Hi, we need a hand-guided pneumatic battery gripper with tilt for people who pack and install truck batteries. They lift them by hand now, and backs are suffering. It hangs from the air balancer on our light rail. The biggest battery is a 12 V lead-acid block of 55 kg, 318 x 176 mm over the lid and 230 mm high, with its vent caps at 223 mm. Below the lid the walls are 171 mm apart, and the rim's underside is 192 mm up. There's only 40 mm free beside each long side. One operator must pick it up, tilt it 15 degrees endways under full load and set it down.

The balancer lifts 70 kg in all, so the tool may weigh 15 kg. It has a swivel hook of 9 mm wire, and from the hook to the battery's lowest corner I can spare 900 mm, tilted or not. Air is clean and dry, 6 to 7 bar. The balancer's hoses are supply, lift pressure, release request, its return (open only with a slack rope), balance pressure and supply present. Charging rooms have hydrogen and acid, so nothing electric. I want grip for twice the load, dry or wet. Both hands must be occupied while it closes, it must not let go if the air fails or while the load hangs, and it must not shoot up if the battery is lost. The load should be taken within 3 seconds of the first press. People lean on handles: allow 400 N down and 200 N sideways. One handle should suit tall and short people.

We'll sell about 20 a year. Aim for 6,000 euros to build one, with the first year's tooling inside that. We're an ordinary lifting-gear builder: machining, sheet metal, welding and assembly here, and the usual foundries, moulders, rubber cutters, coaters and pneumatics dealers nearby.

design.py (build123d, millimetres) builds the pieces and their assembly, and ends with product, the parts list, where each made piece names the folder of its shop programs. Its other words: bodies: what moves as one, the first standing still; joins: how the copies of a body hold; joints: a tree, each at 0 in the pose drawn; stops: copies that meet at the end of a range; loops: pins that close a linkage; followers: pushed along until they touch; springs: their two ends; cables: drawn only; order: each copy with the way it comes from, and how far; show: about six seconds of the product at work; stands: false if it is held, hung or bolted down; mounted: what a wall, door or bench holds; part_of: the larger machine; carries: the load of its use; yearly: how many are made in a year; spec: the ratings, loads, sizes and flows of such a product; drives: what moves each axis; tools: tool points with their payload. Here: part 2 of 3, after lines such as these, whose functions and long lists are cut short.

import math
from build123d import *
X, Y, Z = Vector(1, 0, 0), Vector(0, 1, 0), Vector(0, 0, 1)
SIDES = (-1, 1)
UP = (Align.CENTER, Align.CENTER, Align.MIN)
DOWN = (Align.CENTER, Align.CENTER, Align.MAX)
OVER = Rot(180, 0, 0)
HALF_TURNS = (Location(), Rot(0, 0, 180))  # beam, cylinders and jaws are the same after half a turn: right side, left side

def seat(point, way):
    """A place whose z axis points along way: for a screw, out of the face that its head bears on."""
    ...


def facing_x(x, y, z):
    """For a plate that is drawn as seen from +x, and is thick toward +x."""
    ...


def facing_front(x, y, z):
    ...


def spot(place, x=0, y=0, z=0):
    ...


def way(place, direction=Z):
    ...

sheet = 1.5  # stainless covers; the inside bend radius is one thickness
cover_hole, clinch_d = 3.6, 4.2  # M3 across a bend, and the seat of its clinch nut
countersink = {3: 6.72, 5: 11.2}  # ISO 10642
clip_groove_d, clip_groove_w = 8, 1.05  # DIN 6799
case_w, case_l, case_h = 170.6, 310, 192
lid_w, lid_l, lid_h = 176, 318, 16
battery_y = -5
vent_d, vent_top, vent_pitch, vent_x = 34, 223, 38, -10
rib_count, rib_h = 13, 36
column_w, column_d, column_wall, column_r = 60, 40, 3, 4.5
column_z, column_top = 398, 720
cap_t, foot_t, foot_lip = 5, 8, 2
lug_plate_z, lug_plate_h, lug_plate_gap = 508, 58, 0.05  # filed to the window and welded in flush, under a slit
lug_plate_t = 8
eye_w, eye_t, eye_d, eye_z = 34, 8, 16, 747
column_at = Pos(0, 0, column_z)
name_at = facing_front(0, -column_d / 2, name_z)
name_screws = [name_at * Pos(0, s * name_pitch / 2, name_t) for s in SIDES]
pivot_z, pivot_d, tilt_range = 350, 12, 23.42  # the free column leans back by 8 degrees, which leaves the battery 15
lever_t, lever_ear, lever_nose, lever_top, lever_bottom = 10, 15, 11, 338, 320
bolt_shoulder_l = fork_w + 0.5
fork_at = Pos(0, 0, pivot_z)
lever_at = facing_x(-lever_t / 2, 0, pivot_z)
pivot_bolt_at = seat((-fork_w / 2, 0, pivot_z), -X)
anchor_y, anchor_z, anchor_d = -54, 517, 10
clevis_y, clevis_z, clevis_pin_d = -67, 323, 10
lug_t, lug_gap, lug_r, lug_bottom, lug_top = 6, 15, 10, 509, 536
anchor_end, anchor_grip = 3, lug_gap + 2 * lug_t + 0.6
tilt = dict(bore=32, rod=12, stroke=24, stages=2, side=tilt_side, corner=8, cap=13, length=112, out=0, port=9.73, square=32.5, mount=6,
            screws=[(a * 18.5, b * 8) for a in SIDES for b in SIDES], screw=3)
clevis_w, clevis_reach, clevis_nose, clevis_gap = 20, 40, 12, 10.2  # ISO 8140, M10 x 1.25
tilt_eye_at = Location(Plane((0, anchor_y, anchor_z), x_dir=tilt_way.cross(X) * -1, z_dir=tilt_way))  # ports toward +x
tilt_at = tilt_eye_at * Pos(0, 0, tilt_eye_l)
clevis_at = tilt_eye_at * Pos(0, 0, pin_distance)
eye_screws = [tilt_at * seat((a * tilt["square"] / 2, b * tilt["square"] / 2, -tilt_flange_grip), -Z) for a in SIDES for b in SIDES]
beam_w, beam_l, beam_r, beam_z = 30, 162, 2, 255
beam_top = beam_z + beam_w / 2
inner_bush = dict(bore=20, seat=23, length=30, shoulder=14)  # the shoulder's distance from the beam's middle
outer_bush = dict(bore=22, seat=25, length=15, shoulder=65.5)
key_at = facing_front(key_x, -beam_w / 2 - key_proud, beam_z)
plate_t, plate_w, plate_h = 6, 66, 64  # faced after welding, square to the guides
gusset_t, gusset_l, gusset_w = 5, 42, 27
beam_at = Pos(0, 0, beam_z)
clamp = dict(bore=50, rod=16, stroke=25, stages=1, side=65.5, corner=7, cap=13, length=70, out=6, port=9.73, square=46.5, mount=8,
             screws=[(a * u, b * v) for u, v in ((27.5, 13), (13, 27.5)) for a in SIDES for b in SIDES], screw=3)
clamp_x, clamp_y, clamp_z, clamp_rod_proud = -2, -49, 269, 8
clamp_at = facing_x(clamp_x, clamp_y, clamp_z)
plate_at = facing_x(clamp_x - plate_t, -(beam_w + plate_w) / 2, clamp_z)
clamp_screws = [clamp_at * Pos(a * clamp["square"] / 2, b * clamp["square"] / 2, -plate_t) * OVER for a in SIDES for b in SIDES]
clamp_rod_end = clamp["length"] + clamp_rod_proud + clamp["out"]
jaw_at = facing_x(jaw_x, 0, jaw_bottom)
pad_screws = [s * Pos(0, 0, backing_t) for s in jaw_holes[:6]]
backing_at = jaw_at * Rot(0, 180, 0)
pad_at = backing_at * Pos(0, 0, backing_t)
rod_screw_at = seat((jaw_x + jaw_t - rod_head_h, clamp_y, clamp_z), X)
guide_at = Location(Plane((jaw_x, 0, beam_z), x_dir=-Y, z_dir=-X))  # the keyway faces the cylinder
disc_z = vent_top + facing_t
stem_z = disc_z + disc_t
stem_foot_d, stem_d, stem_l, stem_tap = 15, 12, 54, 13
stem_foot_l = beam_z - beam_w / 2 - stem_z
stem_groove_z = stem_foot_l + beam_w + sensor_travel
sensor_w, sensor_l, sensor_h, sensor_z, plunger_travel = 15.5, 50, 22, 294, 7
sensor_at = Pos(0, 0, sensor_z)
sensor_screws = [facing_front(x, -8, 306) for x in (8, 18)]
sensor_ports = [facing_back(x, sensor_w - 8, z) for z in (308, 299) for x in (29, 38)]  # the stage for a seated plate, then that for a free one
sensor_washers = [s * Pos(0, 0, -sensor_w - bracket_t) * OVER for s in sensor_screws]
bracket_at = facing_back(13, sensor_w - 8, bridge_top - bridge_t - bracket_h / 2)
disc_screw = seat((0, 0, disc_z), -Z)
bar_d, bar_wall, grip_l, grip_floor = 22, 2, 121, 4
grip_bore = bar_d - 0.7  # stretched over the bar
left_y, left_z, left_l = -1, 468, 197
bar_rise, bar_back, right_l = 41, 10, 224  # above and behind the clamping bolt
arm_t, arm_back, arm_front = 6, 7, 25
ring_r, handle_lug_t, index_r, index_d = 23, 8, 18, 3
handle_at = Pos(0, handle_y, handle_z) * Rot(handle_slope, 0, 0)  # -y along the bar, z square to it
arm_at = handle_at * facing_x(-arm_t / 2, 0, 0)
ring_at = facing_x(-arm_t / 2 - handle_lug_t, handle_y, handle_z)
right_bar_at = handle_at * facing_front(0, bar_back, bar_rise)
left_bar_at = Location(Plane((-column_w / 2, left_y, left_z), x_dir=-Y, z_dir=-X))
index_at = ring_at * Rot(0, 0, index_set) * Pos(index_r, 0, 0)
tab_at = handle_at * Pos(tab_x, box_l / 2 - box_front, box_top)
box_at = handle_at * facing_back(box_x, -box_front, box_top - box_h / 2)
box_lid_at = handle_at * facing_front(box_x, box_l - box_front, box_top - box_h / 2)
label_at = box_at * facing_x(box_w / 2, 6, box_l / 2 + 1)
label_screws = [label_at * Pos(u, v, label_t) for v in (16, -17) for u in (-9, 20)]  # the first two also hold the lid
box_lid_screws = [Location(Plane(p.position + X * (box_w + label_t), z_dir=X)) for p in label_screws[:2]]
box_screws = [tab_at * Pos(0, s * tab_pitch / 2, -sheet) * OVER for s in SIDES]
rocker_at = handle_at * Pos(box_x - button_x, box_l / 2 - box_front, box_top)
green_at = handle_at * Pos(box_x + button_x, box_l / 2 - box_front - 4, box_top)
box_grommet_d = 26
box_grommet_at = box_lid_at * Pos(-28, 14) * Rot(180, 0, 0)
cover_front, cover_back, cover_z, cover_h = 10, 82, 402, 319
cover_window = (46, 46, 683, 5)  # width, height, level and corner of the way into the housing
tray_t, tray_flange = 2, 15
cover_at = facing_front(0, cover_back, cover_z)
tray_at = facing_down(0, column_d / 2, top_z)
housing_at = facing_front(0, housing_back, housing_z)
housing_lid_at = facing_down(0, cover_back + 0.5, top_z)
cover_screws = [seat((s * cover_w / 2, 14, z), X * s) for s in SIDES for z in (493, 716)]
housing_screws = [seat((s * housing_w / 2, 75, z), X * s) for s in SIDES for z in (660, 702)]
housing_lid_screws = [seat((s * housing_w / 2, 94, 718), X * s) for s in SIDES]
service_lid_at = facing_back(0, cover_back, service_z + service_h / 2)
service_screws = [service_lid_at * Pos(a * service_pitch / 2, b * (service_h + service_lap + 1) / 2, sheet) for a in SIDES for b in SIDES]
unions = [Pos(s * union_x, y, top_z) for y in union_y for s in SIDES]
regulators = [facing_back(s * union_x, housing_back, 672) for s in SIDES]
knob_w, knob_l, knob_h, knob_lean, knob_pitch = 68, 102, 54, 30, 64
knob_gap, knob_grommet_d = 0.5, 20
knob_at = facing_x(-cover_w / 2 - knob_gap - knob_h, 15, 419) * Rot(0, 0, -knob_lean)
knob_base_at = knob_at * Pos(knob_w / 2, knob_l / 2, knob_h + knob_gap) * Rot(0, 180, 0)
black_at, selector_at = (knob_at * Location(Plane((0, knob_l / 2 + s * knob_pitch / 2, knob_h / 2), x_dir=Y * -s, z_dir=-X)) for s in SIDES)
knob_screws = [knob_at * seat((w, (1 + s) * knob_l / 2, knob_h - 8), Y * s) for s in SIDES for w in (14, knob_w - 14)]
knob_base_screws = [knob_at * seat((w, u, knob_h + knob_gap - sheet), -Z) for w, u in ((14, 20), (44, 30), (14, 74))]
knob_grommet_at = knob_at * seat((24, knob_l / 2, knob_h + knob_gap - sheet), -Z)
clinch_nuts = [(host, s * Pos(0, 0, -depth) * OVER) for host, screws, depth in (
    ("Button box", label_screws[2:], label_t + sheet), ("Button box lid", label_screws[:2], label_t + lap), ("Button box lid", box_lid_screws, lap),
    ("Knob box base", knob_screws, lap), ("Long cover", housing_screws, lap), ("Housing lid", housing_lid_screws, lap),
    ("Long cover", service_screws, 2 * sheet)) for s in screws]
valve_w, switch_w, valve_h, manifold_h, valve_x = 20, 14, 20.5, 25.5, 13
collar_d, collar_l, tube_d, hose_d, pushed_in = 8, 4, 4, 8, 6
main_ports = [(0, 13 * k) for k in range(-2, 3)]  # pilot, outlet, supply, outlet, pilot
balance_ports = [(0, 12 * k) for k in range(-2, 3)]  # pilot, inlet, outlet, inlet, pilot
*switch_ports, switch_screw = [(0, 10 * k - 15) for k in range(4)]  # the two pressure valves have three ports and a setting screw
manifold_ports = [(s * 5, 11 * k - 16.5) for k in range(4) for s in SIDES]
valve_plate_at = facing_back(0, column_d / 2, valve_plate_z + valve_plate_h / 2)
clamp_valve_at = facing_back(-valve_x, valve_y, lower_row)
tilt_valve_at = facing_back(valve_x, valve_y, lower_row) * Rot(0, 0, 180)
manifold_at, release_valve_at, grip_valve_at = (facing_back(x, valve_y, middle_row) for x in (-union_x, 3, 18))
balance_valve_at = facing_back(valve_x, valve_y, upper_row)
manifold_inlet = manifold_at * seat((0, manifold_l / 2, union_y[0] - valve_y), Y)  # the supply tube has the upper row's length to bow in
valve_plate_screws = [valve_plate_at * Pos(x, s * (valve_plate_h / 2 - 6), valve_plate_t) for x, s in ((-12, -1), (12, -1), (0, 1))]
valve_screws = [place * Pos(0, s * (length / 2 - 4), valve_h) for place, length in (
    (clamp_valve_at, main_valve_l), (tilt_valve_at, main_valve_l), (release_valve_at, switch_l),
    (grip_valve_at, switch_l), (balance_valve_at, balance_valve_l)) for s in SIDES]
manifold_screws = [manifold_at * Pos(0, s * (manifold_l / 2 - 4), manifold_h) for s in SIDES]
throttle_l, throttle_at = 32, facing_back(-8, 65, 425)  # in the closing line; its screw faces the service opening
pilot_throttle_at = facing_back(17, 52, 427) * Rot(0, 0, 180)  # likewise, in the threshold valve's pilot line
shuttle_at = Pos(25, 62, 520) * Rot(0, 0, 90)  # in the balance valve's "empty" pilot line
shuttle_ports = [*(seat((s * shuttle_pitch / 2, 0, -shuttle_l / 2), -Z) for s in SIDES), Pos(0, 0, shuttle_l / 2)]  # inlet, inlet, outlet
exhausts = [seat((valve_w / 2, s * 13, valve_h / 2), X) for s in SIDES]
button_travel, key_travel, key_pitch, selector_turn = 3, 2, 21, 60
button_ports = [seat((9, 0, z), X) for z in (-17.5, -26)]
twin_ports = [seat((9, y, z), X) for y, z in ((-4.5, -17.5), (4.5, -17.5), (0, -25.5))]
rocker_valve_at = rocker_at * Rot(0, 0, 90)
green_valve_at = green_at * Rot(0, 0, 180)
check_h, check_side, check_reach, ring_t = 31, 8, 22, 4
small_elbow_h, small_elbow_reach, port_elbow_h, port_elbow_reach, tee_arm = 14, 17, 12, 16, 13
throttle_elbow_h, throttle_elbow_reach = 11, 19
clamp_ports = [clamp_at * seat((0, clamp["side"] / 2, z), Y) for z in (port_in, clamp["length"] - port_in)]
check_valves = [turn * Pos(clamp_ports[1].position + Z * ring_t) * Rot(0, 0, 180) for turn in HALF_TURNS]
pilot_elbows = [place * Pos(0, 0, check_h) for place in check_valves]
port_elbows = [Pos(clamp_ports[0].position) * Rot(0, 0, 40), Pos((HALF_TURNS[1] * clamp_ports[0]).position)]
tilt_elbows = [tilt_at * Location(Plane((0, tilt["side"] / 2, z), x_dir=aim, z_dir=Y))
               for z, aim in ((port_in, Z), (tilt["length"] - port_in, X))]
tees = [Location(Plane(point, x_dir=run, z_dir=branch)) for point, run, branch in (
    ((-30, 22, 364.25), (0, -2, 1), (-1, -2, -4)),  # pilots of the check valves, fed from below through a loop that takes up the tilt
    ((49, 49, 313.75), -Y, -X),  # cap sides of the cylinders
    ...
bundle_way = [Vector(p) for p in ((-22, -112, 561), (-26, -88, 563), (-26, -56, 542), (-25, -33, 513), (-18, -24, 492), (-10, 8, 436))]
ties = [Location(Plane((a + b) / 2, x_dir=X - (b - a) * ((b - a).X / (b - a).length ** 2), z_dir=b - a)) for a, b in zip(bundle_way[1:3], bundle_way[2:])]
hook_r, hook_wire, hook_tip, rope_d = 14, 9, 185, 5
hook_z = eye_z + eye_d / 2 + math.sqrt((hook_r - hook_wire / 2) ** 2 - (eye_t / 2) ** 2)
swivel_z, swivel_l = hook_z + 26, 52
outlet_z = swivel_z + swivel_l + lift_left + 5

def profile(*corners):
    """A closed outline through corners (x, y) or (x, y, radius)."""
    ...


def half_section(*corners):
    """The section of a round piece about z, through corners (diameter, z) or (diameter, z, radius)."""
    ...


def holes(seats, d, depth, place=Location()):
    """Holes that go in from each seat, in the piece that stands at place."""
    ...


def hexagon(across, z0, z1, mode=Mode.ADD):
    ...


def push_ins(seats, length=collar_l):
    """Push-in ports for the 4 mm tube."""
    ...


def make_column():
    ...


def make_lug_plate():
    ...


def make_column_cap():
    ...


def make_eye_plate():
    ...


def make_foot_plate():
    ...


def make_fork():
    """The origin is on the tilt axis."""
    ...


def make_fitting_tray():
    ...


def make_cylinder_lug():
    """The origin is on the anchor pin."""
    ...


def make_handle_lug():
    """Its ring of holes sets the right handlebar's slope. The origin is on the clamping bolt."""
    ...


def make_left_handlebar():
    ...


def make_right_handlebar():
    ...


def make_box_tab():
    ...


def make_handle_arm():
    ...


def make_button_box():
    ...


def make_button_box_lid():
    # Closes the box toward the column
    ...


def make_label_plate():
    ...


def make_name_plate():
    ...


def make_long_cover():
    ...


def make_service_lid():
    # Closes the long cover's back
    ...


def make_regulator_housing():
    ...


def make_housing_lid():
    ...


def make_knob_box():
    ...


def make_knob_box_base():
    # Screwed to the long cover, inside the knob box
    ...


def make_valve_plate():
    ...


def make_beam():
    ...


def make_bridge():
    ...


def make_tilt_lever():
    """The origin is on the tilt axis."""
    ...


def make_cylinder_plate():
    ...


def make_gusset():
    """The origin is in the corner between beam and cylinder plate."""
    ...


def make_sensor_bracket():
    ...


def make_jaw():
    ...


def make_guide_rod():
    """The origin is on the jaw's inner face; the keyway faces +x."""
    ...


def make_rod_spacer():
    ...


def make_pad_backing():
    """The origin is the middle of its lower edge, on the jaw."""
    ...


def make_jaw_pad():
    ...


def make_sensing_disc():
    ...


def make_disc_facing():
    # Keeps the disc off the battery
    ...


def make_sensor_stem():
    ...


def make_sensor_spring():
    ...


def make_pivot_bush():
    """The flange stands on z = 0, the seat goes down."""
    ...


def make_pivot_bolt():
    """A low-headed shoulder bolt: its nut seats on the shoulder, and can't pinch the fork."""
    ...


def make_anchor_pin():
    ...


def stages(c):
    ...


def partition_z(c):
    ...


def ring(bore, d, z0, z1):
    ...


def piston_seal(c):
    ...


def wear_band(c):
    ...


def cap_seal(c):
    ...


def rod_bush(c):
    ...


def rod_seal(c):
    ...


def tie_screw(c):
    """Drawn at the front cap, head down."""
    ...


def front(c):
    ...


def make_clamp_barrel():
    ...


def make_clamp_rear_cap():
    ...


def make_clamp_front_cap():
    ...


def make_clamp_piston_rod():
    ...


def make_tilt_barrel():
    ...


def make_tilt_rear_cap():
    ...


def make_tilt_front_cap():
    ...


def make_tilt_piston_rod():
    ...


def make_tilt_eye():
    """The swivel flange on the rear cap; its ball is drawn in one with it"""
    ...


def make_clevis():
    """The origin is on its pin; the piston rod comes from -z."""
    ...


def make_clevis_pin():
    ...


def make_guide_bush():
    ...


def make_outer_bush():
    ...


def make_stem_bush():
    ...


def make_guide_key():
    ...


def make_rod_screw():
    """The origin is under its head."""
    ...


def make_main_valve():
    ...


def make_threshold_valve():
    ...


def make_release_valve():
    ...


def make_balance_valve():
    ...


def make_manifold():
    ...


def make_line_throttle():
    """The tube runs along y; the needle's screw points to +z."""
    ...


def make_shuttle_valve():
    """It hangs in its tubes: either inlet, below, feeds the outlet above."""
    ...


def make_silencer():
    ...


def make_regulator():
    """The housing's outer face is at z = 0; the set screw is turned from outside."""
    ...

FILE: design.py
def make_sensor_valve():
    with BuildPart() as part:
        with Locations((-8, -8, 0)):
            Box(sensor_l, sensor_w, sensor_h, align=Align.MIN)
        chamfer(part.edges().filter_by(Axis.Y), 1)
        Cylinder(5, 4, align=DOWN)
        holes([seat((0, 0, -4), -Z)], 5, 6)
        holes([Pos(0, 0, 4 + plunger_travel + 1)], 7, 2 + plunger_travel + 1)
        holes(sensor_screws, 3.3, sensor_w, sensor_at)
        push_ins([sensor_at.inverse() * s for s in sensor_ports])
    return part.part


def make_sensor_plunger():
    tip, head = stem_z + stem_l - sensor_z, 2 + plunger_travel
    with BuildPart() as part:
        revolve(half_section((0, tip), (4.9, tip, 1), (4.9, head), (6.8, head), (6.8, head + 2), (0, head + 2)), Axis.Z)
    return part.part


def union(hose, tube):
    """A brass bulkhead union: a hose nut above, a push-in port below."""
    with BuildPart() as part:
        hexagon(17, 0, 16)
        hexagon(14, 19, 33)
        revolve(half_section((0, 0), (18, 0), (20, 0.6), (20, 15.4), (18, 16), (18, 19), (14, 19), (16.4, 19.7), (16.4, 32), (13, 33), (0, 33)), Axis.Z, mode=Mode.INTERSECT)
        revolve(half_section((0, -20), (11, -20), (11, -12), (12, -11.5), (12, 20), (0, 20)), Axis.Z)
        holes([Pos(0, 0, 33)], hose + 0.1, 14)
        Hole((tube + 0.1) / 2)
    return part.part


def make_supply_union():
    return union(hose_d, hose_d)


def make_signal_union():
    return union(hose_d, tube_d)


def make_small_union():
    return union(tube_d, tube_d)


def make_check_valve():
    """Screws into a G1/8 port. The side port faces +x; the pilot port is on top."""
    with BuildPart() as part:
        revolve(half_section((0, -ring_t - 6), (clamp["port"], -ring_t - 6), (clamp["port"], 0), (13, 0), (13, 16), (11, 16), (11, 18), (0, 18)), Axis.Z)
        hexagon(12, 18, check_h)
        with Locations(seat((0, 0, check_side), X)):
            Cylinder(4.5, check_reach, align=UP)
            with Locations((0, 0, 12)):
                Cylinder(5.5, 7, align=UP)
        holes([seat((check_reach, 0, check_side), X)], tube_d + 0.1, check_reach)
        holes([seat((0, 0, -ring_t - 6), -Z)], 4.5, ring_t + 6 + check_side + 3)
        holes([Pos(0, 0, check_h)], 5, 5)
    return part.part


def make_port_seal():
    return ring(clamp["port"] + 0.1, 14, 0, ring_t)


def elbow(thread, thread_l, across, height, reach, needle=0):
    """Its push-in port faces +x, and ends in the release collar."""
    with BuildPart() as part:
        Cylinder(thread / 2, thread_l, align=DOWN)
        hexagon(across, 0, 3.5)
        revolve(half_section((0, 1), (8, 1), (8, height + 4.5, 2), (0, height + 4.5)), Axis.Z)
        with Locations(seat((0, 0, height), X)):
            Cylinder(3.5, reach, align=UP)
            with Locations((0, 0, 6)):
                Cylinder(4.3, reach - 9.5, align=UP)
            with Locations((0, 0, reach)):
                Cylinder(4.6, 2.5, align=DOWN)
        if needle:
            Cylinder(2.5, height + 4.5 + needle, align=UP)
        holes([seat((reach, 0, height), X)], tube_d + 0.1, reach)
        holes([seat((0, 0, -thread_l), -Z)], 2.5, thread_l + height)
    return part.part


def make_small_elbow():
    return elbow(5, 4, 8, small_elbow_h, small_elbow_reach)


def make_throttle_elbow():
    return elbow(tilt["port"], 6, 12, throttle_elbow_h, throttle_elbow_reach, needle=6)


def make_port_elbow():
    return elbow(clamp["port"], 6, 12, port_elbow_h, port_elbow_reach)


def make_tee():
    """The run lies along x, the branch points to +z."""
    arms = [seat((0, 0, 0), w) for w in (X, -X, Z)]
    with BuildPart() as part:
        Cylinder(3.6, 2 * tee_arm, rotation=(0, 90, 0))
        Cylinder(3.4, tee_arm, align=UP)
        with Locations(*[a * Pos(0, 0, 5) for a in arms]):
            Cylinder(4.5, tee_arm - 6.5, align=UP)
        Cylinder(tube_d / 2 + 0.1, 2 * tee_arm, rotation=(0, 90, 0), mode=Mode.SUBTRACT)
        holes([Pos(0, 0, tee_arm)], tube_d + 0.1, tee_arm)
    return part.part


def make_cable_tie():
    with BuildPart() as part:
        with BuildSketch():
            Circle(8)
            with Locations((0, 8.5)):
                Rectangle(4.5, 4)
            Circle(7, mode=Mode.SUBTRACT)
        extrude(amount=1.75, both=True)
    return part.part


def grommet(hole, grip):
    return half_section((hole - 4, -grip - 1.5), (hole + 3, -grip - 1.5, 0.7), (hole + 3, -grip), (hole, -grip), (hole, 0), (hole + 3, 0), (hole + 3, 1.5, 0.7), (hole - 4, 1.5))


def make_box_grommet():
    with BuildPart() as part:
        revolve(grommet(box_grommet_d, sheet), Axis.Z)
    return part.part


def make_edge_trim():
    """Lines the long cover's window, where the tubes pass."""
    w, h, _, r = cover_window
    with BuildPart() as part:
        for z, thick, out in ((-1, 1, 2), (0, sheet, 0), (sheet, 1, 2)):
            with BuildSketch(Plane.XY.offset(z)):
                RectangleRounded(w + 2 * out, h + 2 * out, r + out)
                RectangleRounded(w - 2, h - 2, r - 1, mode=Mode.SUBTRACT)
            extrude(amount=thick)
    return part.part


def make_cover_grommet():
    with BuildPart() as part:
        revolve(grommet(knob_grommet_d, 2 * sheet), Axis.Z)
    return part.part


# ---------------------------------------------------------------- bought buttons and grips: the panel's outer face is at z = 0

def make_button_bezel():
    with BuildPart() as part:
        revolve(half_section((12, -11), (22, -11), (22, 0), (29, 0), (29, 4), (27, 5), (27, 11, 1), (23, 11), (23, 4), (6, 4), (6, -2), (12, -2)), Axis.Z)
    return part.part


def button_cap(top):
    return half_section((0, -4), (10, -4), (10, -2), (5.9, -2), (5.9, 4 + button_travel), (22.8, 4 + button_travel), (22.8, top, 1.5), (0, top))


def make_green_button():
    with BuildPart() as part:
        revolve(button_cap(15), Axis.Z)
    return part.part


def make_black_button():
    with BuildPart() as part:
        revolve(button_cap(16), Axis.Z)
    return part.part


def make_selector_knob():
    with BuildPart() as part:
        revolve(half_section((0, -4), (10, -4), (10, -2), (5.9, -2), (5.9, 4), (22.8, 4), (22.8, 11.5), (25, 11.5), (25, 17, 2), (0, 17)), Axis.Z)
        with BuildSketch(Plane.XY.offset(15)):
            RectangleRounded(25, 13, 4, rotation=selector_turn / 2)
        extrude(amount=13)
        chamfer(part.faces().sort_by(Axis.Z)[-1].edges(), 1)
    return part.part


def make_key_housing():
    with BuildPart() as part:
        with BuildSketch():
            RectangleRounded(26, 45, 1.5)
        extrude(amount=10)
        revolve(half_section((18, -11), (22, -11), (22, 0), (18, 0)), Axis.Z)
        for s in SIDES:
            with Locations((0, s * key_pitch / 2, 4)):
                Box(22.2, 19.7, 6, align=UP, mode=Mode.SUBTRACT)
            holes([Pos(0, s * 4.5, 4)], 4, 4)
    return part.part


def key():
    """The one toward +y; the origin is on its stem."""
    with BuildPart() as part:
        revolve(half_section((0, -2), (6, -2), (6, 0), (3.9, 0), (3.9, 4 + key_travel), (0, 4 + key_travel)), Axis.Z)
        with Locations((0, key_pitch / 2 - 4.5, 4 + key_travel)):
            Box(22, 19.5, 6, align=UP)
        chamfer(part.faces().sort_by(Axis.Z)[-1].edges(), 0.6)
    return part.part


def make_red_key():
    return key()


def make_green_key():
    return key()


def panel_valve(ports):
    # Its ports face +x. Its own collar clamps it to the button's neck; the collar is drawn as a plain cup
    with BuildPart() as part:
        revolve(half_section((22, -sheet), (27, -sheet), (27, -13), (0, -13), (0, -11.5), (22, -11.5)), Axis.Z)
        with Locations((0, 0, -13)):
            Box(18, 19, 18, align=DOWN)
        push_ins(ports, 3)
    return part.part


def make_button_valve():
    return panel_valve(button_ports)


def make_twin_valve():
    return panel_valve(twin_ports)


def make_grip():
    """The mouth is at z = 0; the finger guard points to -y, the palm's oval to +y."""
    swell = [(14.5, 28), (16, 46), (17, 70), (16.6, 90), (15.8, 103)]
    with BuildPart() as part:
        with BuildSketch(Plane.XZ) as section:
            with BuildLine():
                Polyline(swell[-1], (15.2, 103.5), (15.2, 104.5), (16, 105), (16, grip_l), (0, grip_l), (0, grip_l - grip_floor),
                         (grip_bore / 2, grip_l - grip_floor), (grip_bore / 2, 0), (13, 0), (14.5, 2), (14.5, 26), (13.8, 26.5), (13.8, 27.5), swell[0])
                Spline(*swell)
            make_face()
            fillet(section.vertices().sort_by_distance((16, grip_l, 0))[0], 5)
        revolve(axis=Axis.Z)
        with BuildPart() as guard:
            with Locations((0, -18.5, 8)):
                Box(14, 14, 11)
            fillet(guard.edges(), 4.5)
        with BuildPart(mode=Mode.SUBTRACT):
            with BuildSketch(Plane.XZ):
                with Locations((0, 66)):
                    for across, along in ((14.5, 33), (10.5, 25)):  # the seams of the palm's panel and of its oval
                        Ellipse(across, along)
                        Ellipse(across - 1, along - 1, mode=Mode.SUBTRACT)
            extrude(amount=-20)
            with BuildSketch(Plane.XZ):
                with BuildLine():
                    Spline(*[(r - 0.8, z) for r, z in swell])
                    Polyline((swell[0][0] - 0.8, swell[0][1]), (0, swell[0][1]), (0, swell[-1][1]), (swell[-1][0] - 0.8, swell[-1][1]))
                make_face()
            revolve(axis=Axis.Z, mode=Mode.SUBTRACT)
    return part.part


def make_bar_plug():
    bore = bar_d - 2 * bar_wall
    with BuildPart() as part:
        ribs = [corner for z in (2, 5.5, 9) for corner in ((bore - 0.6, z), (bore + 0.8, z), (bore + 0.8, z + 0.8), (bore - 0.6, z + 3))]
        revolve(half_section((0, -3.5), (bar_d, -3.5, 2), (bar_d, 0), (bore - 0.6, 0), *ribs, (bore - 5, 12), (bore - 5, 0), (0, 0)), Axis.Z)
    return part.part


# ---------------------------------------------------------------- the balancer's hook

def make_hook():
    """The origin is the middle of its bow."""
    with BuildPart() as part:
        with BuildSketch(Plane.XY.rotated((0, -hook_tip, 0))):
            with Locations((hook_r, 0)):
                Circle(hook_wire / 2)
        revolve(axis=Axis((0, 0, 0), -Y), revolution_arc=450 - hook_tip)
        revolve(half_section((0, 9), (14, 9, 3), (14, 25.8), (7.9, 25.8), (7.9, 36), (12, 36), (12, 40), (0, 40)), Axis.Z)
    return part.part


def make_hook_latch():
    tip = Vector(hook_r, 0).rotate(Axis.Z, hook_tip)
    with BuildPart() as part:
        extrude(Plane.XZ * profile((-7, 15), (-7, 17), (tip.X - 0.5, tip.Y - 0.04), (tip.X + 0.5, tip.Y + 0.05)), 2.5, both=True)
    return part.part


def make_swivel():
    with BuildPart() as part:
        revolve(half_section((8, 0), (20, 0, 1), (20, 20), (10, 28), (10, swivel_l, 1), (0, swivel_l), (0, 14.3), (12.4, 14.3), (12.4, 10), (8, 10)), Axis.Z)
    return part.part


def make_rope_outlet():
    with BuildPart() as part:
        revolve(half_section((rope_d + 1, 0), (18, 0, 3), (24, 16), (36, 16), (36, 22), (rope_d + 1, 22)), Axis.Z)
    return part.part


# ---------------------------------------------------------------- the battery that it holds

def make_battery_case():
    pitch = (case_l - 6) / (rib_count - 1)
    with BuildPart() as part:
        with BuildSketch():
            RectangleRounded(case_w, case_l, 4)
        extrude(amount=case_h)
        recess = profile((case_w / 2, 0), (case_w / 2, rib_h + 6), (case_w / 2 - 4, rib_h - 4), (case_w / 2 - 4, 0))
        for turn in HALF_TURNS:
            for k in range(rib_count - 1):
                extrude(turn * facing_front(0, pitch * (k + 0.5) - case_l / 2 + 3, 0) * recess, pitch / 2 - 1.5, both=True, mode=Mode.SUBTRACT)
    return part.part


def make_battery_lid():
    with BuildPart() as part:
        with BuildSketch():
            RectangleRounded(lid_w, lid_l, 7)
        extrude(amount=lid_h)
        fillet(part.faces().sort_by(Axis.Z)[-1].edges(), 2)
        for inset, height in ((0, 12), (4, 22)):  # a raised guard round each terminal end
            with BuildSketch(Plane.XY.offset(lid_h)):
                RectangleRounded(152 - 2 * inset, lid_l - 6 - 2 * inset, 14)
                RectangleRounded(116, lid_l - 42, 8, mode=Mode.SUBTRACT)
                Rectangle(lid_w, 146, mode=Mode.SUBTRACT)
            extrude(amount=height)
        fillet(part.faces().group_by(Axis.Z)[-1].edges(), 3)
    return part.part


def make_vent_cap():
    with BuildPart() as part:
        Cylinder(vent_d / 2, vent_top - case_h - lid_h, align=UP)
        fillet(part.edges().sort_by(Axis.Z)[-1], 1.5)
    return part.part


def terminal_cap():
    with BuildPart() as part:
        Cone(10, 9, 16, align=UP)
        fillet(part.edges().sort_by(Axis.Z)[-1], 1.5)
    return part.part


# ---------------------------------------------------------------- standard parts

def cap_screw(d, length):
    head, key_size = {3: (5.5, 2.5), 4: (7, 3), 8: (13, 6)}[d]
    with BuildPart() as part:
        revolve(half_section((0, -length), (0.8 * d, -length), (d, 0.1 * d - length), (d, 0), (head, 0), (head, 0.9 * d), (head - 0.2 * d, d), (0, d)), Axis.Z)
        hexagon(key_size, 0.45 * d, d, Mode.SUBTRACT)
    return part.part


def button_screw(d, length):
    (head, key_size), height = {3: (5.7, 2), 4: (7.6, 2.5), 6: (10.5, 4)}[d], 0.55 * d
    with BuildPart() as part:
        with BuildSketch(Plane.XZ):
            with BuildLine():
                Polyline((0.39 * d, height), (0, height), (0, -length), (0.39 * d, -length), (d / 2, 0.12 * d - length), (d / 2, 0), (head / 2, 0), (head / 2, 0.08 * d))
                RadiusArc((0.39 * d, height), (head / 2, 0.08 * d), 1.2 * d)
            make_face()
        revolve(axis=Axis.Z)
        hexagon(key_size, 0.2 * d, height, Mode.SUBTRACT)
    return part.part


def sunk_screw(d, length):
    head = countersink[d]
    with BuildPart() as part:
        revolve(half_section((0, -length), (0.8 * d, -length), (d, 0.1 * d - length), (d, (d - head) / 2), (head, 0), (0, 0)), Axis.Z)
        hexagon({3: 2, 5: 3}[d], -0.44 * d, 0, Mode.SUBTRACT)
    return part.part


def hex_blank(across, height):
    hexagon(across, 0, height)
    revolve(half_section((0, 0), (across, 0), (1.2 * across, 0.08 * across), (1.2 * across, height - 0.08 * across), (across, height), (0, height)), Axis.Z, mode=Mode.INTERSECT)


def hex_bolt(d, length, across, height):
    with BuildPart() as part:
        hex_blank(across, height)
        revolve(half_section((0, -length), (0.85 * d, -length), (d, 0.075 * d - length), (d, 0), (0, 0)), Axis.Z)
    return part.part


def nut(d, across, height, collar=0):
    with BuildPart() as part:
        hex_blank(across, height)
        if collar:
            revolve(half_section((0, height), (0.94 * across, height), (0.8 * across, height + collar), (0, height + collar)), Axis.Z)
        Hole(d / 2)
    return part.part


def clinch_nut():
    with BuildPart() as part:
        revolve(half_section((3, -0.9), (clinch_d, -0.9), (clinch_d, 0), (6.3, 0), (6.3, 1.5), (3, 1.5)), Axis.Z)
    return part.part


def e_clip(groove, d, t):
    with BuildPart() as part:
        with BuildSketch():
            Circle(d / 2)
            Circle(groove / 2, mode=Mode.SUBTRACT)
            Rectangle(d, 0.84 * groove, align=(Align.MIN, Align.CENTER), mode=Mode.SUBTRACT)
        extrude(amount=t)
    return part.part


def dowel(d, length):
    with BuildPart() as part:
        Cylinder(d / 2, length, align=UP)
        chamfer(part.edges().filter_by(GeomType.CIRCLE), 0.3)
    return part.part


# ---------------------------------------------------------------- assembly

washer_t = 1.6
handle_bolt_at = seat(ring_at.position - X * washer_t, -X)
handle_nut_at = seat(ring_at.position + X * (handle_lug_t + arm_t + washer_t), X)
pivot_nut_at = pivot_bolt_at * Pos(0, 0, -bolt_shoulder_l - washer_t) * OVER
anchor_at = facing_x(0, anchor_y, anchor_z)
clevis_pin_at = Location(Plane((-clevis_w / 2, clevis_y, clevis_z), x_dir=Y, z_dir=-X))
battery_at = Pos(0, battery_y, 0)
lid_top_at = battery_at * Pos(0, 0, case_h + lid_h)
keys_at = [rocker_at * turn * Pos(0, 4.5, 0) for turn in HALF_TURNS]
grips_at = [right_bar_at * Pos(0, 0, right_l - grip_l + grip_floor), left_bar_at * Pos(0, 0, left_l - grip_l + grip_floor) * Rot(0, 0, -35)]


def both(place, piece):
    return [turn * place * piece for turn in HALF_TURNS]


def at(places, piece):
    return [place * piece for place in places]


if __name__ == "__main__":
    m3_button, m8_washer, lock_nut, clip = button_screw(3, 6), ring(8.4, 16, 0, washer_t), nut(12, 18, 6), e_clip(clip_groove_d, 16, 1)
    assembly = Compound(children=[
        column_at * make_column(),  # Column-1
        facing_front(0, lug_plate_t - column_d / 2, lug_plate_z) * make_lug_plate(),  # Lug plate-1
        Pos(0, 0, column_top) * make_column_cap(),  # Column cap-1
        facing_x(-eye_t / 2, 0, eye_z) * make_eye_plate(),  # Eye plate-1
        Pos(0, 0, column_z - foot_t) * make_foot_plate(),  # Foot plate-1
        fork_at * make_fork(),  # Fork-1
        tray_at * make_fitting_tray(),  # Fitting tray-1
        *at([facing_x(x, anchor_y, anchor_z) for x in (-lug_gap / 2 - lug_t, lug_gap / 2)], make_cylinder_lug()),  # Cylinder lug
        ring_at * make_handle_lug(),  # Handle lug-1
        left_bar_at * make_left_handlebar(),  # Left handlebar-1

        right_bar_at * make_right_handlebar(),  # Right handlebar-1
        arm_at * make_handle_arm(),  # Handle arm-1
        tab_at * make_box_tab(),  # Box tab-1
        index_at * dowel(index_d, handle_lug_t + arm_t),  # Index pin-1
        handle_bolt_at * hex_bolt(8, 30, 13, 5.3),  # Handle bolt-1
        *at([place * OVER for place in (handle_bolt_at, handle_nut_at, pivot_nut_at)], m8_washer),  # Washer M8
        *at([handle_nut_at, pivot_nut_at], nut(8, 13, 6.8, 2.4)),  # Lock nut M8
        *at(grips_at, make_grip()),  # Grip
        right_bar_at * make_bar_plug(),  # Bar plug-1

        box_at * make_button_box(),  # Button box-1
        box_lid_at * make_button_box_lid(),  # Button box lid-1
        label_at * make_label_plate(),  # Label plate-1
        *at(box_screws, button_screw(4, 6)),  # Box screw
        *at(label_screws + box_lid_screws, m3_button),  # Cover screw
        box_grommet_at * make_box_grommet(),  # Box grommet-1
        rocker_at * make_key_housing(),  # Key housing-1
        keys_at[0] * make_red_key(),  # Red key-1
        keys_at[1] * make_green_key(),  # Green key-1
        *at([green_at, black_at, selector_at], make_button_bezel()),  # Button bezel
        green_at * make_green_button(),  # Green button-1
        black_at * make_black_button(),  # Black button-1
        selector_at * make_selector_knob(),  # Selector knob-1
        *at([green_valve_at, black_at], make_button_valve()),  # Button valve
        *at([rocker_valve_at, selector_at], make_twin_valve()),  # Twin valve

        knob_at * make_knob_box(),  # Knob box-1
        knob_base_at * make_knob_box_base(),  # Knob box base-1
        *at(knob_screws, m3_button),  # Cover screw
        *at(knob_base_screws, button_screw(4, 10)),  # Plate screw
        *at([s * Pos(0, 0, -2 * sheet) * OVER for s in knob_base_screws], nut(4, 7, 3.2, 1.8)),  # Lock nut M4
        knob_grommet_at * make_cover_grommet(),  # Cover grommet-1

        cover_at * make_long_cover(),  # Long cover-1
        service_lid_at * make_service_lid(),  # Service lid-1
        housing_at * make_regulator_housing(),  # Regulator housing-1
        housing_lid_at * make_housing_lid(),  # Housing lid-1
        name_at * make_name_plate(),  # Name plate-1
        *at(cover_screws + housing_screws + housing_lid_screws + name_screws + service_screws, m3_button),  # Cover screw
        *at([place for _, place in clinch_nuts], clinch_nut()),  # Clinch nut
        cover_at * Pos(0, cover_window[2] - cover_z) * make_edge_trim(),  # Edge trim-1
        unions[0] * make_supply_union(),  # Supply union-1
        unions[1] * make_small_union(),  # Small union-1
        *at(unions[2:], make_signal_union()),  # Signal union
        *at([u * Pos(0, 0, -t) * OVER for u, t in zip(unions, [tray_t] * 4 + [sheet] * 2)] + regulators, lock_nut),  # Panel nut
        *at(regulators, make_regulator()),  # Regulator

        valve_plate_at * make_valve_plate(),  # Valve plate-1
        *at(valve_plate_screws, button_screw(3, 8)),  # Valve plate screw
        *at([clamp_valve_at, tilt_valve_at], make_main_valve()),  # Main valve
        *at([v * e for v in (clamp_valve_at, tilt_valve_at) for e in exhausts], make_silencer()),  # Silencer
        grip_valve_at * make_threshold_valve(),  # Threshold valve-1
        release_valve_at * make_release_valve(),  # Release valve-1
        balance_valve_at * make_balance_valve(),  # Balance valve-1
        manifold_at * make_manifold(),  # Manifold-1
        shuttle_at * make_shuttle_valve(),  # Shuttle valve-1
        throttle_at * make_line_throttle(),  # Line throttle-1
        pilot_throttle_at * make_line_throttle(),  # Pilot throttle-1
        *at(valve_screws, cap_screw(3, 25)),  # Valve screw
        *at(manifold_screws, cap_screw(3, 30)),  # Manifold screw

        tilt_eye_at * make_tilt_eye(),  # Tilt eye-1
        *at(eye_screws, button_screw(6, 16)),  # Eye screw
        tilt_at * make_tilt_rear_cap(),  # Tilt rear cap-1
        tilt_at * make_tilt_barrel(),  # Tilt barrel-1
        tilt_at * front(tilt) * make_tilt_front_cap(),  # Tilt front cap-1
        *at([tilt_at * front(tilt) * Pos(*p) for p in tilt["screws"]], tie_screw(tilt)),  # Tilt tie screw
        *at([tilt_at, tilt_at * front(tilt)], cap_seal(tilt)),  # Tilt cap seal
        tilt_at * front(tilt) * rod_bush(tilt),  # Tilt rod bush-1
        *at([tilt_at * front(tilt), tilt_at * Pos(0, 0, partition_z(tilt))], rod_seal(tilt)),  # Tilt rod seal
        tilt_at * make_tilt_piston_rod(),  # Tilt piston rod-1
        *at([tilt_at * stage for stage in stages(tilt)], piston_seal(tilt)),  # Tilt piston seal
        *at([tilt_at * stage for stage in stages(tilt)], wear_band(tilt)),  # Tilt wear band
        *at(tilt_elbows, make_throttle_elbow()),  # Throttle elbow
        clevis_at * Pos(0, 0, -clevis_reach) * OVER * nut(10, 16, 5),  # Rod nut-1
        clevis_at * make_clevis(),  # Clevis-1
        clevis_pin_at * make_clevis_pin(),  # Clevis pin-1
        clevis_pin_at * Pos(0, 0, -clevis_w - 1.2) * clip,  # Clip 8-1
        anchor_at * make_anchor_pin(),  # Anchor pin-1
        pivot_bolt_at * make_pivot_bolt(),  # Pivot bolt-1
        *at([seat((s * lever_t / 2, 0, pivot_z), X * s) for s in SIDES], make_pivot_bush()),  # Pivot bush

        beam_at * make_beam(),  # Beam-1
        Pos(0, 0, beam_top) * make_bridge(),  # Bridge-1
        lever_at * make_tilt_lever(),  # Tilt lever-1
        *both(plate_at, make_cylinder_plate()),  # Cylinder plate
        *both(Pos(clamp_x - plate_t, -beam_w / 2, beam_top - gusset_t), make_gusset()),  # Gusset
        bracket_at * make_sensor_bracket(),  # Sensor bracket-1
        *both(seat((inner_bush["shoulder"], 0, beam_z), X), make_guide_bush()),  # Guide bush
        *both(seat((outer_bush["shoulder"], 0, beam_z), X), make_outer_bush()),  # Outer bush
        *both(key_at, make_guide_key()),  # Guide key

        *both(clamp_at, make_clamp_rear_cap()),  # Clamp rear cap

        *both(clamp_at, make_clamp_barrel()),  # Clamp barrel
        *both(clamp_at * front(clamp), make_clamp_front_cap()),  # Clamp front cap
        *at([turn * clamp_at * front(clamp) * Pos(*p) for turn in HALF_TURNS for p in clamp["screws"]], tie_screw(clamp)),  # Clamp tie screw
        *at([turn * clamp_at * end for turn in HALF_TURNS for end in (Location(), front(clamp))], cap_seal(clamp)),  # Clamp cap seal
        *both(clamp_at * front(clamp), rod_bush(clamp)),  # Clamp rod bush
        *both(clamp_at * front(clamp), rod_seal(clamp)),  # Clamp rod seal
        *both(clamp_at, make_clamp_piston_rod()),  # Clamp piston rod
        *both(clamp_at, piston_seal(clamp)),  # Clamp piston seal
        *both(clamp_at, wear_band(clamp)),  # Clamp wear band
        *at([turn * s for turn in HALF_TURNS for s in clamp_screws], cap_screw(8, 16)),  # Cylinder screw
        *both(clamp_ports[1], make_port_seal()),  # Port seal
        *at(check_valves, make_check_valve()),  # Check valve
        *at(pilot_elbows, make_small_elbow()),  # Small elbow
        *at(port_elbows, make_port_elbow()),  # Port elbow
        *at(tees, make_tee()),  # Tee
        *at(ties, make_cable_tie()),  # Cable tie

        *both(jaw_at, make_jaw()),  # Jaw
        *both(guide_at, make_guide_rod()),  # Guide rod
        *both(clamp_at * Pos(0, 0, clamp_rod_end), make_rod_spacer()),  # Rod spacer
        *both(rod_screw_at, make_rod_screw()),  # Rod screw
        *both(backing_at, make_pad_backing()),  # Pad backing
        *at([turn * s for turn in HALF_TURNS for s in pad_screws], sunk_screw(3, 10)),  # Pad screw
        *both(pad_at, make_jaw_pad()),  # Jaw pad

        Pos(0, 0, disc_z) * make_sensing_disc(),  # Sensing disc-1
        Pos(0, 0, vent_top) * make_disc_facing(),  # Disc facing-1
        disc_screw * sunk_screw(5, 16),  # Disc screw-1
        Pos(0, 0, stem_z) * make_sensor_stem(),  # Sensor stem-1
        Pos(0, 0, stem_z) * make_sensor_spring(),  # Sensor spring-1
        Pos(0, 0, stem_z + stem_foot_l) * make_stem_bush(),  # Stem bush-1
        Pos(0, 0, stem_z + stem_groove_z) * Rot(0, 0, 180) * clip,  # Clip 8-2
        *at([anchor_at * turn * Pos(0, 0, anchor_grip / 2) for turn in (Location(), OVER)], clip),  # Clip 8
        sensor_at * make_sensor_valve(),  # Sensor valve-1
        sensor_at * make_sensor_plunger(),  # Sensor plunger-1
        *at(sensor_screws, cap_screw(3, 25)),  # Sensor screw
        *at(sensor_washers, ring(3.2, 7, 0, 0.5)),  # Washer M3
        *at([w * Pos(0, 0, 0.5) for w in sensor_washers], nut(3, 5.5, 2.4, 1.6)),  # Lock nut M3

        Pos(0, 0, hook_z) * make_hook(),  # Hook-1
        Pos(0, 0, hook_z) * make_hook_latch(),  # Hook latch-1
        Pos(0, 0, swivel_z) * make_swivel(),  # Swivel-1
        Pos(0, 0, outlet_z) * make_rope_outlet(),  # Rope outlet-1

        battery_at * make_battery_case(),  # Battery case-1
        battery_at * Pos(0, 0, case_h) * make_battery_lid(),  # Battery lid-1
        *at([lid_top_at * Pos(vent_x, (k - 2.5) * vent_pitch) for k in range(6)], make_vent_cap()),  # Vent cap
        lid_top_at * Pos(-36, -118) * terminal_cap(),  # Plus terminal-1
        lid_top_at * Pos(-36, 118) * terminal_cap(),  # Minus terminal-1
    ])


# ---------------------------------------------------------------- air tubes
#
# Supply: clean dry air at 6 to 7 bar from the balancer; there is no electric part. The balanced tool is raised and lowered by hand.
#   union 1  supply -> manifold -> clamp valve, tilt valve, green button, keys, both regulators, sensor valve, union 6
#   union 2  lift pressure -> pilot of the release valve
#   union 3  release request <- red key: the balancer bleeds its cylinder slowly, down to the empty setting
#   union 4  the same air, returned by the balancer's slack-rope valve only once the load is off the rope
#   union 5  balance pressure <- balance valve <- empty regulator (1 bar) or loaded regulator (5.2 bar with 55 kg)
#   union 6  supply present: without it the balancer's blocking valve locks the lift
# Grip:     green button -> black button -> sensor valve's second stage -> closing pilot of the clamp valve, and inlet of the threshold valve.
#           The jaws start to close only with both hands on the buttons and the plate seated on a battery.
# Close:    clamp valve -> line throttle -> check valves -> rod sides of both cylinders. The throttle meters in and the cap sides
#           exhaust freely. The pressure behind it surges while they empty, and then stays low until both jaws have stalled on the case.
# Load:     that pressure, tapped at the cylinders -> pilot throttle (a lag of 0.4 s, which keeps the surge out) -> pilot of the threshold valve.
#           Over 5.7 bar this passes the grip signal to the "loaded" pilot of the balance valve, so the load is taken only if the buttons
#           are still held and the plate is still seated when the jaws have their force, with the lips under the rim.
#           The balance valve is a detented memory: a dip of the supply or a battery that settles doesn't shift it. The shuttle valve resets it.
# No load:  supply -> sensor valve's first stage, open while the plate hangs 6 mm or more below its stop -> shuttle valve -> "empty" pilot.
#           If the battery is lost, or the jaws have shut on nothing, the balance goes back to empty and doesn't drive the bare tool upward.
# Release:  red key, held -> union 3 -> union 4 -> release valve (shut over 1.5 bar of lift pressure) -> opening pilot of the clamp valve
#           -> pilots of the check valves, cap sides of both cylinders, and shuttle valve -> "empty" pilot of the balance valve.
#           The red key has no other job. The opening air itself must come back through union 4, so either of these hoses, off or kinked,
#           leaves the jaws shut, and the slack-rope valve still guards if the hose of union 2 fails. They can't open until the load is down.
# Tilt:     green key -> selector -> either pilot of the tilt valve -> throttle elbows of the tilt cylinder
#           These meter both in and out, so that the two pushing pistons can't overpress the one rod side that brakes them.

def tube(*corners, d=tube_d, finish="black plastic"):
    """A tube through corners (body, point), each rounded as widely as its legs allow."""
    points = [Vector(p) for _, p in corners]
    legs = [b - a for a, b in zip(points, points[1:])]
    ways = [leg.normalized() for leg in legs]
    turns = [0, *(math.tan(math.radians(a.get_angle(b)) / 2) for a, b in zip(ways, ways[1:])), 0]
    room = [leg.length / max(a + b, 1e-6) for leg, a, b in zip(legs, turns, turns[1:])]
    through = [(corners[0][0], points[0] - ways[0] * pushed_in, ways[0])]
    for k in range(1, len(legs)):
        back = min(room[k - 1], room[k], 60) * turns[k]
        through += [(corners[k][0], points[k] - ways[k - 1] * back, ways[k - 1]), (corners[k][0], points[k] + ways[k] * back, ways[k])]
    through.append((corners[-1][0], points[-1] + ways[-1] * pushed_in, ways[-1]))
    kept = [a for a, b in zip(through, through[1:]) if (a[1] - b[1]).length > 1] + through[-1:]
    return {"d": d, "finish": finish, "through": [[body, [round(v, 2) for v in p], [round(v, 3) for v in w]] for body, p, w in kept]}


def on(body, *points):
    return [(body, p) for p in points]


def leaving(port, reach, body="column"):
    """The first two corners of a tube that leaves a port along its z."""
    return on(body, port.position, spot(port, z=reach))


def entering(port, reach, body="column"):
    return leaving(port, reach, body)[::-1]


def mouths(place, ports, height=valve_h):
    return [place * Pos(*p, height + collar_l) for p in ports]


def outlet(place, reach, height):
    return place * seat((reach, 0, height), X)


open_pilot, open_out, clamp_in, close_out, close_pilot = mouths(clamp_valve_at, main_ports)
level_pilot, level_out, tilt_in, tilt_out, tilt_pilot = mouths(tilt_valve_at, main_ports)
release_out, release_in, release_pilot = mouths(release_valve_at, switch_ports)
grip_pilot, grip_in, grip_out = mouths(grip_valve_at, switch_ports)
empty_pilot, empty_in, balance_out, loaded_in, loaded_pilot = mouths(balance_valve_at, balance_ports)
throttle_out, throttle_in, lag_out, lag_in = (t * seat(Y * s * throttle_l / 2, Y * s) for t in (throttle_at, pilot_throttle_at) for s in SIDES)
supply = mouths(manifold_at, manifold_ports, manifold_h)
regulator_ports = [r * seat((0, s * 5, -sheet - 24 - collar_l), -Z) for r in regulators for s in SIDES]
union_ports = [u * Pos(0, 0, -20) * OVER for u in unions]
green_in, green_out = (green_valve_at * p * Pos(0, 0, 3) for p in button_ports)
black_in, black_out = (black_at * p * Pos(0, 0, 3) for p in button_ports)
red_out, go_out, keys_in = (rocker_valve_at * p * Pos(0, 0, 3) for p in twin_ports)
selector_level, selector_tilt, selector_in = (selector_at * p * Pos(0, 0, 3) for p in twin_ports)
sensor_out, sensor_in, free_out, free_in = (p * Pos(0, 0, collar_l) for p in sensor_ports)
shuttle_open, shuttle_free, shuttle_out = (shuttle_at * p * Pos(0, 0, collar_l) for p in shuttle_ports)
rod_sides = [outlet(v, check_reach, check_side) for v in check_valves]
pilots = [outlet(e, small_elbow_reach, small_elbow_h) for e in pilot_elbows]
cap_sides = [outlet(e, port_elbow_reach, port_elbow_h) for e in port_elbows]
tilt_cap_side, tilt_rod_side = (outlet(e, throttle_elbow_reach, throttle_elbow_h) for e in tilt_elbows)
pilot_tee, cap_tee, left_tee, right_tee, open_tee, reset_tee, grip_tee = ([t * seat(w * tee_arm, w) for w in (-X, X, Z)] for t in tees)


def bundle(across, up):
    """The corners of one tube of the bundle."""
    ways = [(b - a).normalized() for a, b in zip(bundle_way, bundle_way[1:])]
    return on("column", *[p + X * across + X.cross(a + b).normalized() * up for p, a, b in zip(bundle_way, ways[:1] + ways, ways + ways[-1:])])


def through_grommet(u, w):
    """From inside the knob box into the long cover."""
    return on("column", spot(knob_at, 24 + w, knob_l / 2 + u, knob_h - 2))


def via(x, y, z):
    return on("column", (x, y, z))


cables = [
    {"d": rope_d, "finish": "steel", "through": [["balancer", [0, 0, outlet_z], [0, 0, -1]], ["rope", [0, 0, swivel_z + swivel_l], [0, 0, -1]]]},
    *[tube(*on("column", spot(u, z=33), spot(u, z=70), spot(u, y=(76 - u.position.Y) / 4, z=130)), d=d, finish=colour + " plastic")
      for u, d, colour in zip(unions, (8, 4, 8, 8, 8, 8), ("black", "red", "red", "white", "black", "black"))],
    tube(*on("column", union_ports[0].position, spot(manifold_inlet, z=12)), d=hose_d),

    # Supply and signals between the valves
    tube(*leaving(supply[0], 24), *via(-21, 78, 519), *entering(clamp_in, 4)),
    tube(*leaving(supply[2], 25), *via(3, 77, 526), *entering(tilt_in, 11)),
    tube(*leaving(grip_tee[0], 20), *via(-15, 78, 486), *entering(close_pilot, 21)),
    tube(*leaving(grip_tee[1], 15), *via(16, 75, 548), *entering(grip_in, 8)),
    tube(*leaving(supply[7], 18), *entering(regulator_ports[0], 37)),
    tube(*leaving(supply[6], 17), *via(21, 71, 663), *entering(regulator_ports[3], 8)),
    tube(*leaving(supply[5], 25), *via(10, 75, 672), *entering(union_ports[5], 9)),
    tube(*leaving(regulator_ports[1], 12), *entering(empty_in, 10)),
    tube(*leaving(regulator_ports[2], 7), *entering(loaded_in, 9)),
    tube(*leaving(balance_out, 7), *entering(union_ports[4], 6)),
    tube(*leaving(grip_out, 19), *via(25, 73, 646), *entering(loaded_pilot, 9)),
    tube(*leaving(release_pilot, 28), *via(19, 61, 656), *entering(union_ports[1], 4)),
    tube(*leaving(release_in, 26), *via(8, 76, 651), *entering(union_ports[3], 7)),
    tube(*leaving(release_out, 28), *entering(open_pilot, 15)),

    # Button box
    tube(*leaving(keys_in, 7), *bundle(-2.2, -2)[1:], *via(-27, 48, 448), *entering(supply[1], 31)),
    tube(*leaving(red_out, 10), *bundle(-4.3, 2)[1:], *on("column", (-20, 58, 466), (-27, 64, 624)), *entering(union_ports[2], 4)),
    tube(*leaving(go_out, 29), *bundle(0, 2)[1:], *via(-22, 52, 455), *through_grommet(0, 0), *entering(selector_in, 14)),
    tube(*leaving(green_in, 39), *bundle(4.3, 2), *via(7, 57, 463), *entering(supply[3], 18)),
    tube(*leaving(green_out, 31), *bundle(2.2, -2), *via(-7, 61, 451), *through_grommet(-4, 3), *entering(black_in, 11)),

    # Knob box
    tube(*leaving(selector_level, 18), *through_grommet(4, -3), *via(1, 62, 459), *entering(level_pilot, 33)),
    tube(*leaving(selector_tilt, 10), *through_grommet(4, 3), *via(-19, 68, 449), *entering(tilt_pilot, 32)),

    # Tilt cylinder
    tube(*leaving(tilt_cap_side, 19, "tilt barrel"), *on("column", (20, -19, 438), (9, 70, 453)), *entering(tilt_out, 23)),
    tube(*leaving(tilt_rod_side, 12, "tilt barrel"), *on("column", (41, 8, 384), (27, 55, 383)), *entering(level_out, 34)),

    # Head: the opening line
    tube(*leaving(open_out, 5), *on("column", (-20, 72, 481), (-15, 37, 440)), *entering(open_tee[0], 4)),
    tube(*leaving(open_tee[1], 4), *on("head", (-20, 42, 338), (-32, 20, 328)), *entering(pilot_tee[2], 9, "head")),
    tube(*on("column", open_tee[2].position), *on("column", reset_tee[2].position)),
    tube(*leaving(reset_tee[0], 8), *entering(shuttle_open, 10)),
    tube(*leaving(shuttle_out, 27), *via(14, 67, 592), *entering(empty_pilot, 17)),
    tube(*leaving(reset_tee[1], 14), *on("head", (32, 75, 364), (48, 81, 344)), *entering(cap_tee[0], 16, "head")),
    tube(*on("head", pilot_tee[0].position), *entering(pilots[1], 14, "head")),
    tube(*leaving(pilot_tee[1], 20, "head"), *on("head", (-18, -25, 379), (10, -32, 372)), *entering(pilots[0], 18, "head")),
    tube(*on("head", cap_tee[2].position), *on("head", cap_sides[1].position)),
    tube(*leaving(cap_tee[1], 53, "head"), *entering(cap_sides[0], 14, "head")),

    # Head: the closing line
    tube(*leaving(close_out, 25), *entering(throttle_in, 4)),
    tube(*leaving(throttle_out, 9), *entering(left_tee[0], 14, "head")),
    tube(*on("head", left_tee[1].position), *entering(rod_sides[1], 19, "head")),
    tube(*leaving(left_tee[2], 18, "head"), *entering(right_tee[0], 19, "head")),
    tube(*leaving(right_tee[1], 39, "head"), *on("head", (24, -48, 340)), *entering(rod_sides[0], 13, "head")),
    tube(*leaving(right_tee[2], 4, "head"), *entering(lag_in, 6)),
    tube(*leaving(lag_out, 19), *via(18, 62, 518), *entering(grip_pilot, 19)),

    # Head: the sensor
    tube(*leaving(black_out, 17), *via(-44, 58, 451), *through_grommet(-4, -3), *on("column", (-6, 57, 444), (6, 51, 399)),
         *on("head", (33, 62, 350)), *entering(sensor_in, 29, "head")),
    tube(*leaving(sensor_out, 18, "head"), *on("head", (15, 40, 345)), *entering(grip_tee[2], 22)),
    tube(*leaving(supply[4], 26), *on("column", (-9, 77, 491), (3, 60, 441)), *on("head", (31, 64, 327)), *entering(free_in, 8, "head")),
    tube(*leaving(free_out, 12, "head"), *on("head", (9, 28, 325)), *via(24, 49, 430), *entering(shuttle_free, 8)),
]


# ---------------------------------------------------------------- product

def copies(piece, last, first=1):
    return [f"{piece}-{k}" for k in range(first, last + 1)]


def put(names, source=None, travel=30, **more):
    step = {"put": [names] if isinstance(names, str) else names, **more}
    return step if source is None else {**step, "from": [round(v, 4) for v in source], "travel": travel}


def screw_in(piece, first, seats, travel):
    return [put(f"{piece}-{first + k}", way(s), travel) for k, s in enumerate(seats)]


def clinch(sheet_piece, mouth):
    """Each nut comes in by the piece's open side, and is pressed home from behind."""
    return [put(f"Clinch nut-{k}", path=[list(way(place) * 3), list(mouth * 80)]) for k, (host, place) in enumerate(clinch_nuts, 1) if host == sheet_piece]


def group(name, source, travel, *steps):
    return [{"group": name, "steps": list(steps)}, put("@" + name, source, travel)]


def share(piece, each, n):
    """The copies in the nth unit, if each unit has so many."""
    return copies(piece, each * n, each * (n - 1) + 1)


def moving_parts(kind, c, n):
    return [f"{kind} piston rod-{n}", *share(f"{kind} piston seal", c["stages"], n), *share(f"{kind} wear band", c["stages"], n)]


def fixed_parts(kind, c, n):
    return [*(f"{kind} {part}-{n}" for part in ("barrel", "rear cap", "front cap", "rod bush")), *share(f"{kind} rod seal", c["stages"], n),
            *share(f"{kind} cap seal", 2, n), *share(f"{kind} tie screw", len(c["screws"]), n)]


def jaw_parts(n):
    return [*(f"{part}-{n}" for part in ("Jaw", "Guide rod", "Rod spacer", "Rod screw", "Pad backing", "Jaw pad")), *copies("Pad screw", 6 * n, 6 * n - 5)]


def clamp_steps(n, out):
    return [*group(f"clamp cylinder {n}", out, 110,
                   put(fixed_parts("Clamp", clamp, n) + moving_parts("Clamp", clamp, n)),
                   put(f"Port elbow-{n}", Z), put(f"Port seal-{n}", Z), put(f"Check valve-{n}", Z), put(f"Small elbow-{n}", Z)),
            put(copies("Cylinder screw", 4 * n, 4 * n - 3), -out, 25)]


def jaw_steps(n, out):
    return [put(f"Rod spacer-{n}", out),
            *group(f"jaw {n}", out, 100,
                   put(f"Jaw-{n}"), put(f"Guide rod-{n}", -out), put(f"Pad backing-{n}", -out),
                   put(copies("Pad screw", 6 * n, 6 * n - 5), -out), put(f"Jaw pad-{n}", -out)),
            put(f"Rod screw-{n}", out, 40)]


def everything(steps):
    return [name for step in steps for name in (everything(step["steps"]) if "steps" in step else step["put"]) if name[0] != "@"]


bar_way, bar_up, knob_out = way(right_bar_at), way(handle_at), way(black_at)
battery = ["Battery case-1", "Battery lid-1", *copies("Vent cap", 6), "Plus terminal-1", "Minus terminal-1"]

head_steps = [
    put("Beam-1"), put("Cylinder plate-1", -Y), put("Cylinder plate-2", Y), put("Gusset-1", -Y), put("Gusset-2", Y),
    *group("bridge", Z, 60, put("Bridge-1"), put("Tilt lever-1", Z), put("Sensor bracket-1", -Z)),
    put("Guide bush-1", X, 80), put("Outer bush-1", X), put("Guide key-1", -Y, 15), put("Guide bush-2", -X, 80), put("Outer bush-2", -X), put("Guide key-2", Y, 15),
    put("Pivot bush-1", -X), put("Pivot bush-2", X),
    put("Stem bush-1", -Z),
    *group("sensing plate", -Z, 70, put("Sensor stem-1"), put("Sensing disc-1", -Z), put("Disc screw-1", -Z), put("Disc facing-1", -Z), put("Sensor spring-1", Z, 60)),
    put("Clip 8-2", X, 20),
    put(["Sensor valve-1", "Sensor plunger-1"], path=[[0, -4.3, 0], [-42, 0, 0], [0, 60, 0]]), put(copies("Sensor screw", 2), -Y),
    put(copies("Washer M3", 2), Y, 12), put(copies("Lock nut M3", 2), Y, 12),
    *clamp_steps(1, X), *clamp_steps(2, -X), *jaw_steps(1, X), *jaw_steps(2, -X)]

handle_steps = [
    put("Right handlebar-1"), put("Handle arm-1", -bar_up), put("Box tab-1", X), put("Index pin-1", -X), put("Bar plug-1", -bar_way),
    *group("button box", -bar_up, 40,
           put("Button box-1"), *clinch("Button box", -bar_way),
           put(["Key housing-1", "Red key-1", "Green key-1"], bar_up), put(["Button bezel-1", "Green button-1"], bar_up),
           put("Twin valve-1", path=[list(bar_up * -13), list(bar_way * -60)]), put("Button valve-1", path=[list(bar_up * -13), list(bar_way * -60)])),
    put(copies("Box screw", 2), -bar_up, 80),
    *group("box lid", -bar_way, 20, put("Button box lid-1"), *clinch("Button box lid", bar_way), put("Box grommet-1", -bar_way)),
    put("Label plate-1", -X), *screw_in("Cover screw", 1, label_screws + box_lid_screws, 12), put("Grip-1", bar_way, 130)]

cover_steps = [
    put("Long cover-1"), *clinch("Long cover", -Y), put("Edge trim-1", Y), *group("knob base", -X, 30, put("Knob box base-1"), *clinch("Knob box base", -X)),
    put(copies("Plate screw", 3), -X), put(copies("Lock nut M4", 3), X, 15), put("Cover grommet-1", -X),
    *group("knob box", -X, 40,
           put("Knob box-1"), put(["Button bezel-2", "Black button-1"], knob_out), put(["Button bezel-3", "Selector knob-1"], knob_out),
           put("Button valve-2", path=[list(knob_out * -13), [60, 0, 0]]), put("Twin valve-2", path=[list(knob_out * -13), [60, 0, 0]])),
    *screw_in("Cover screw", 7, knob_screws, 12)]
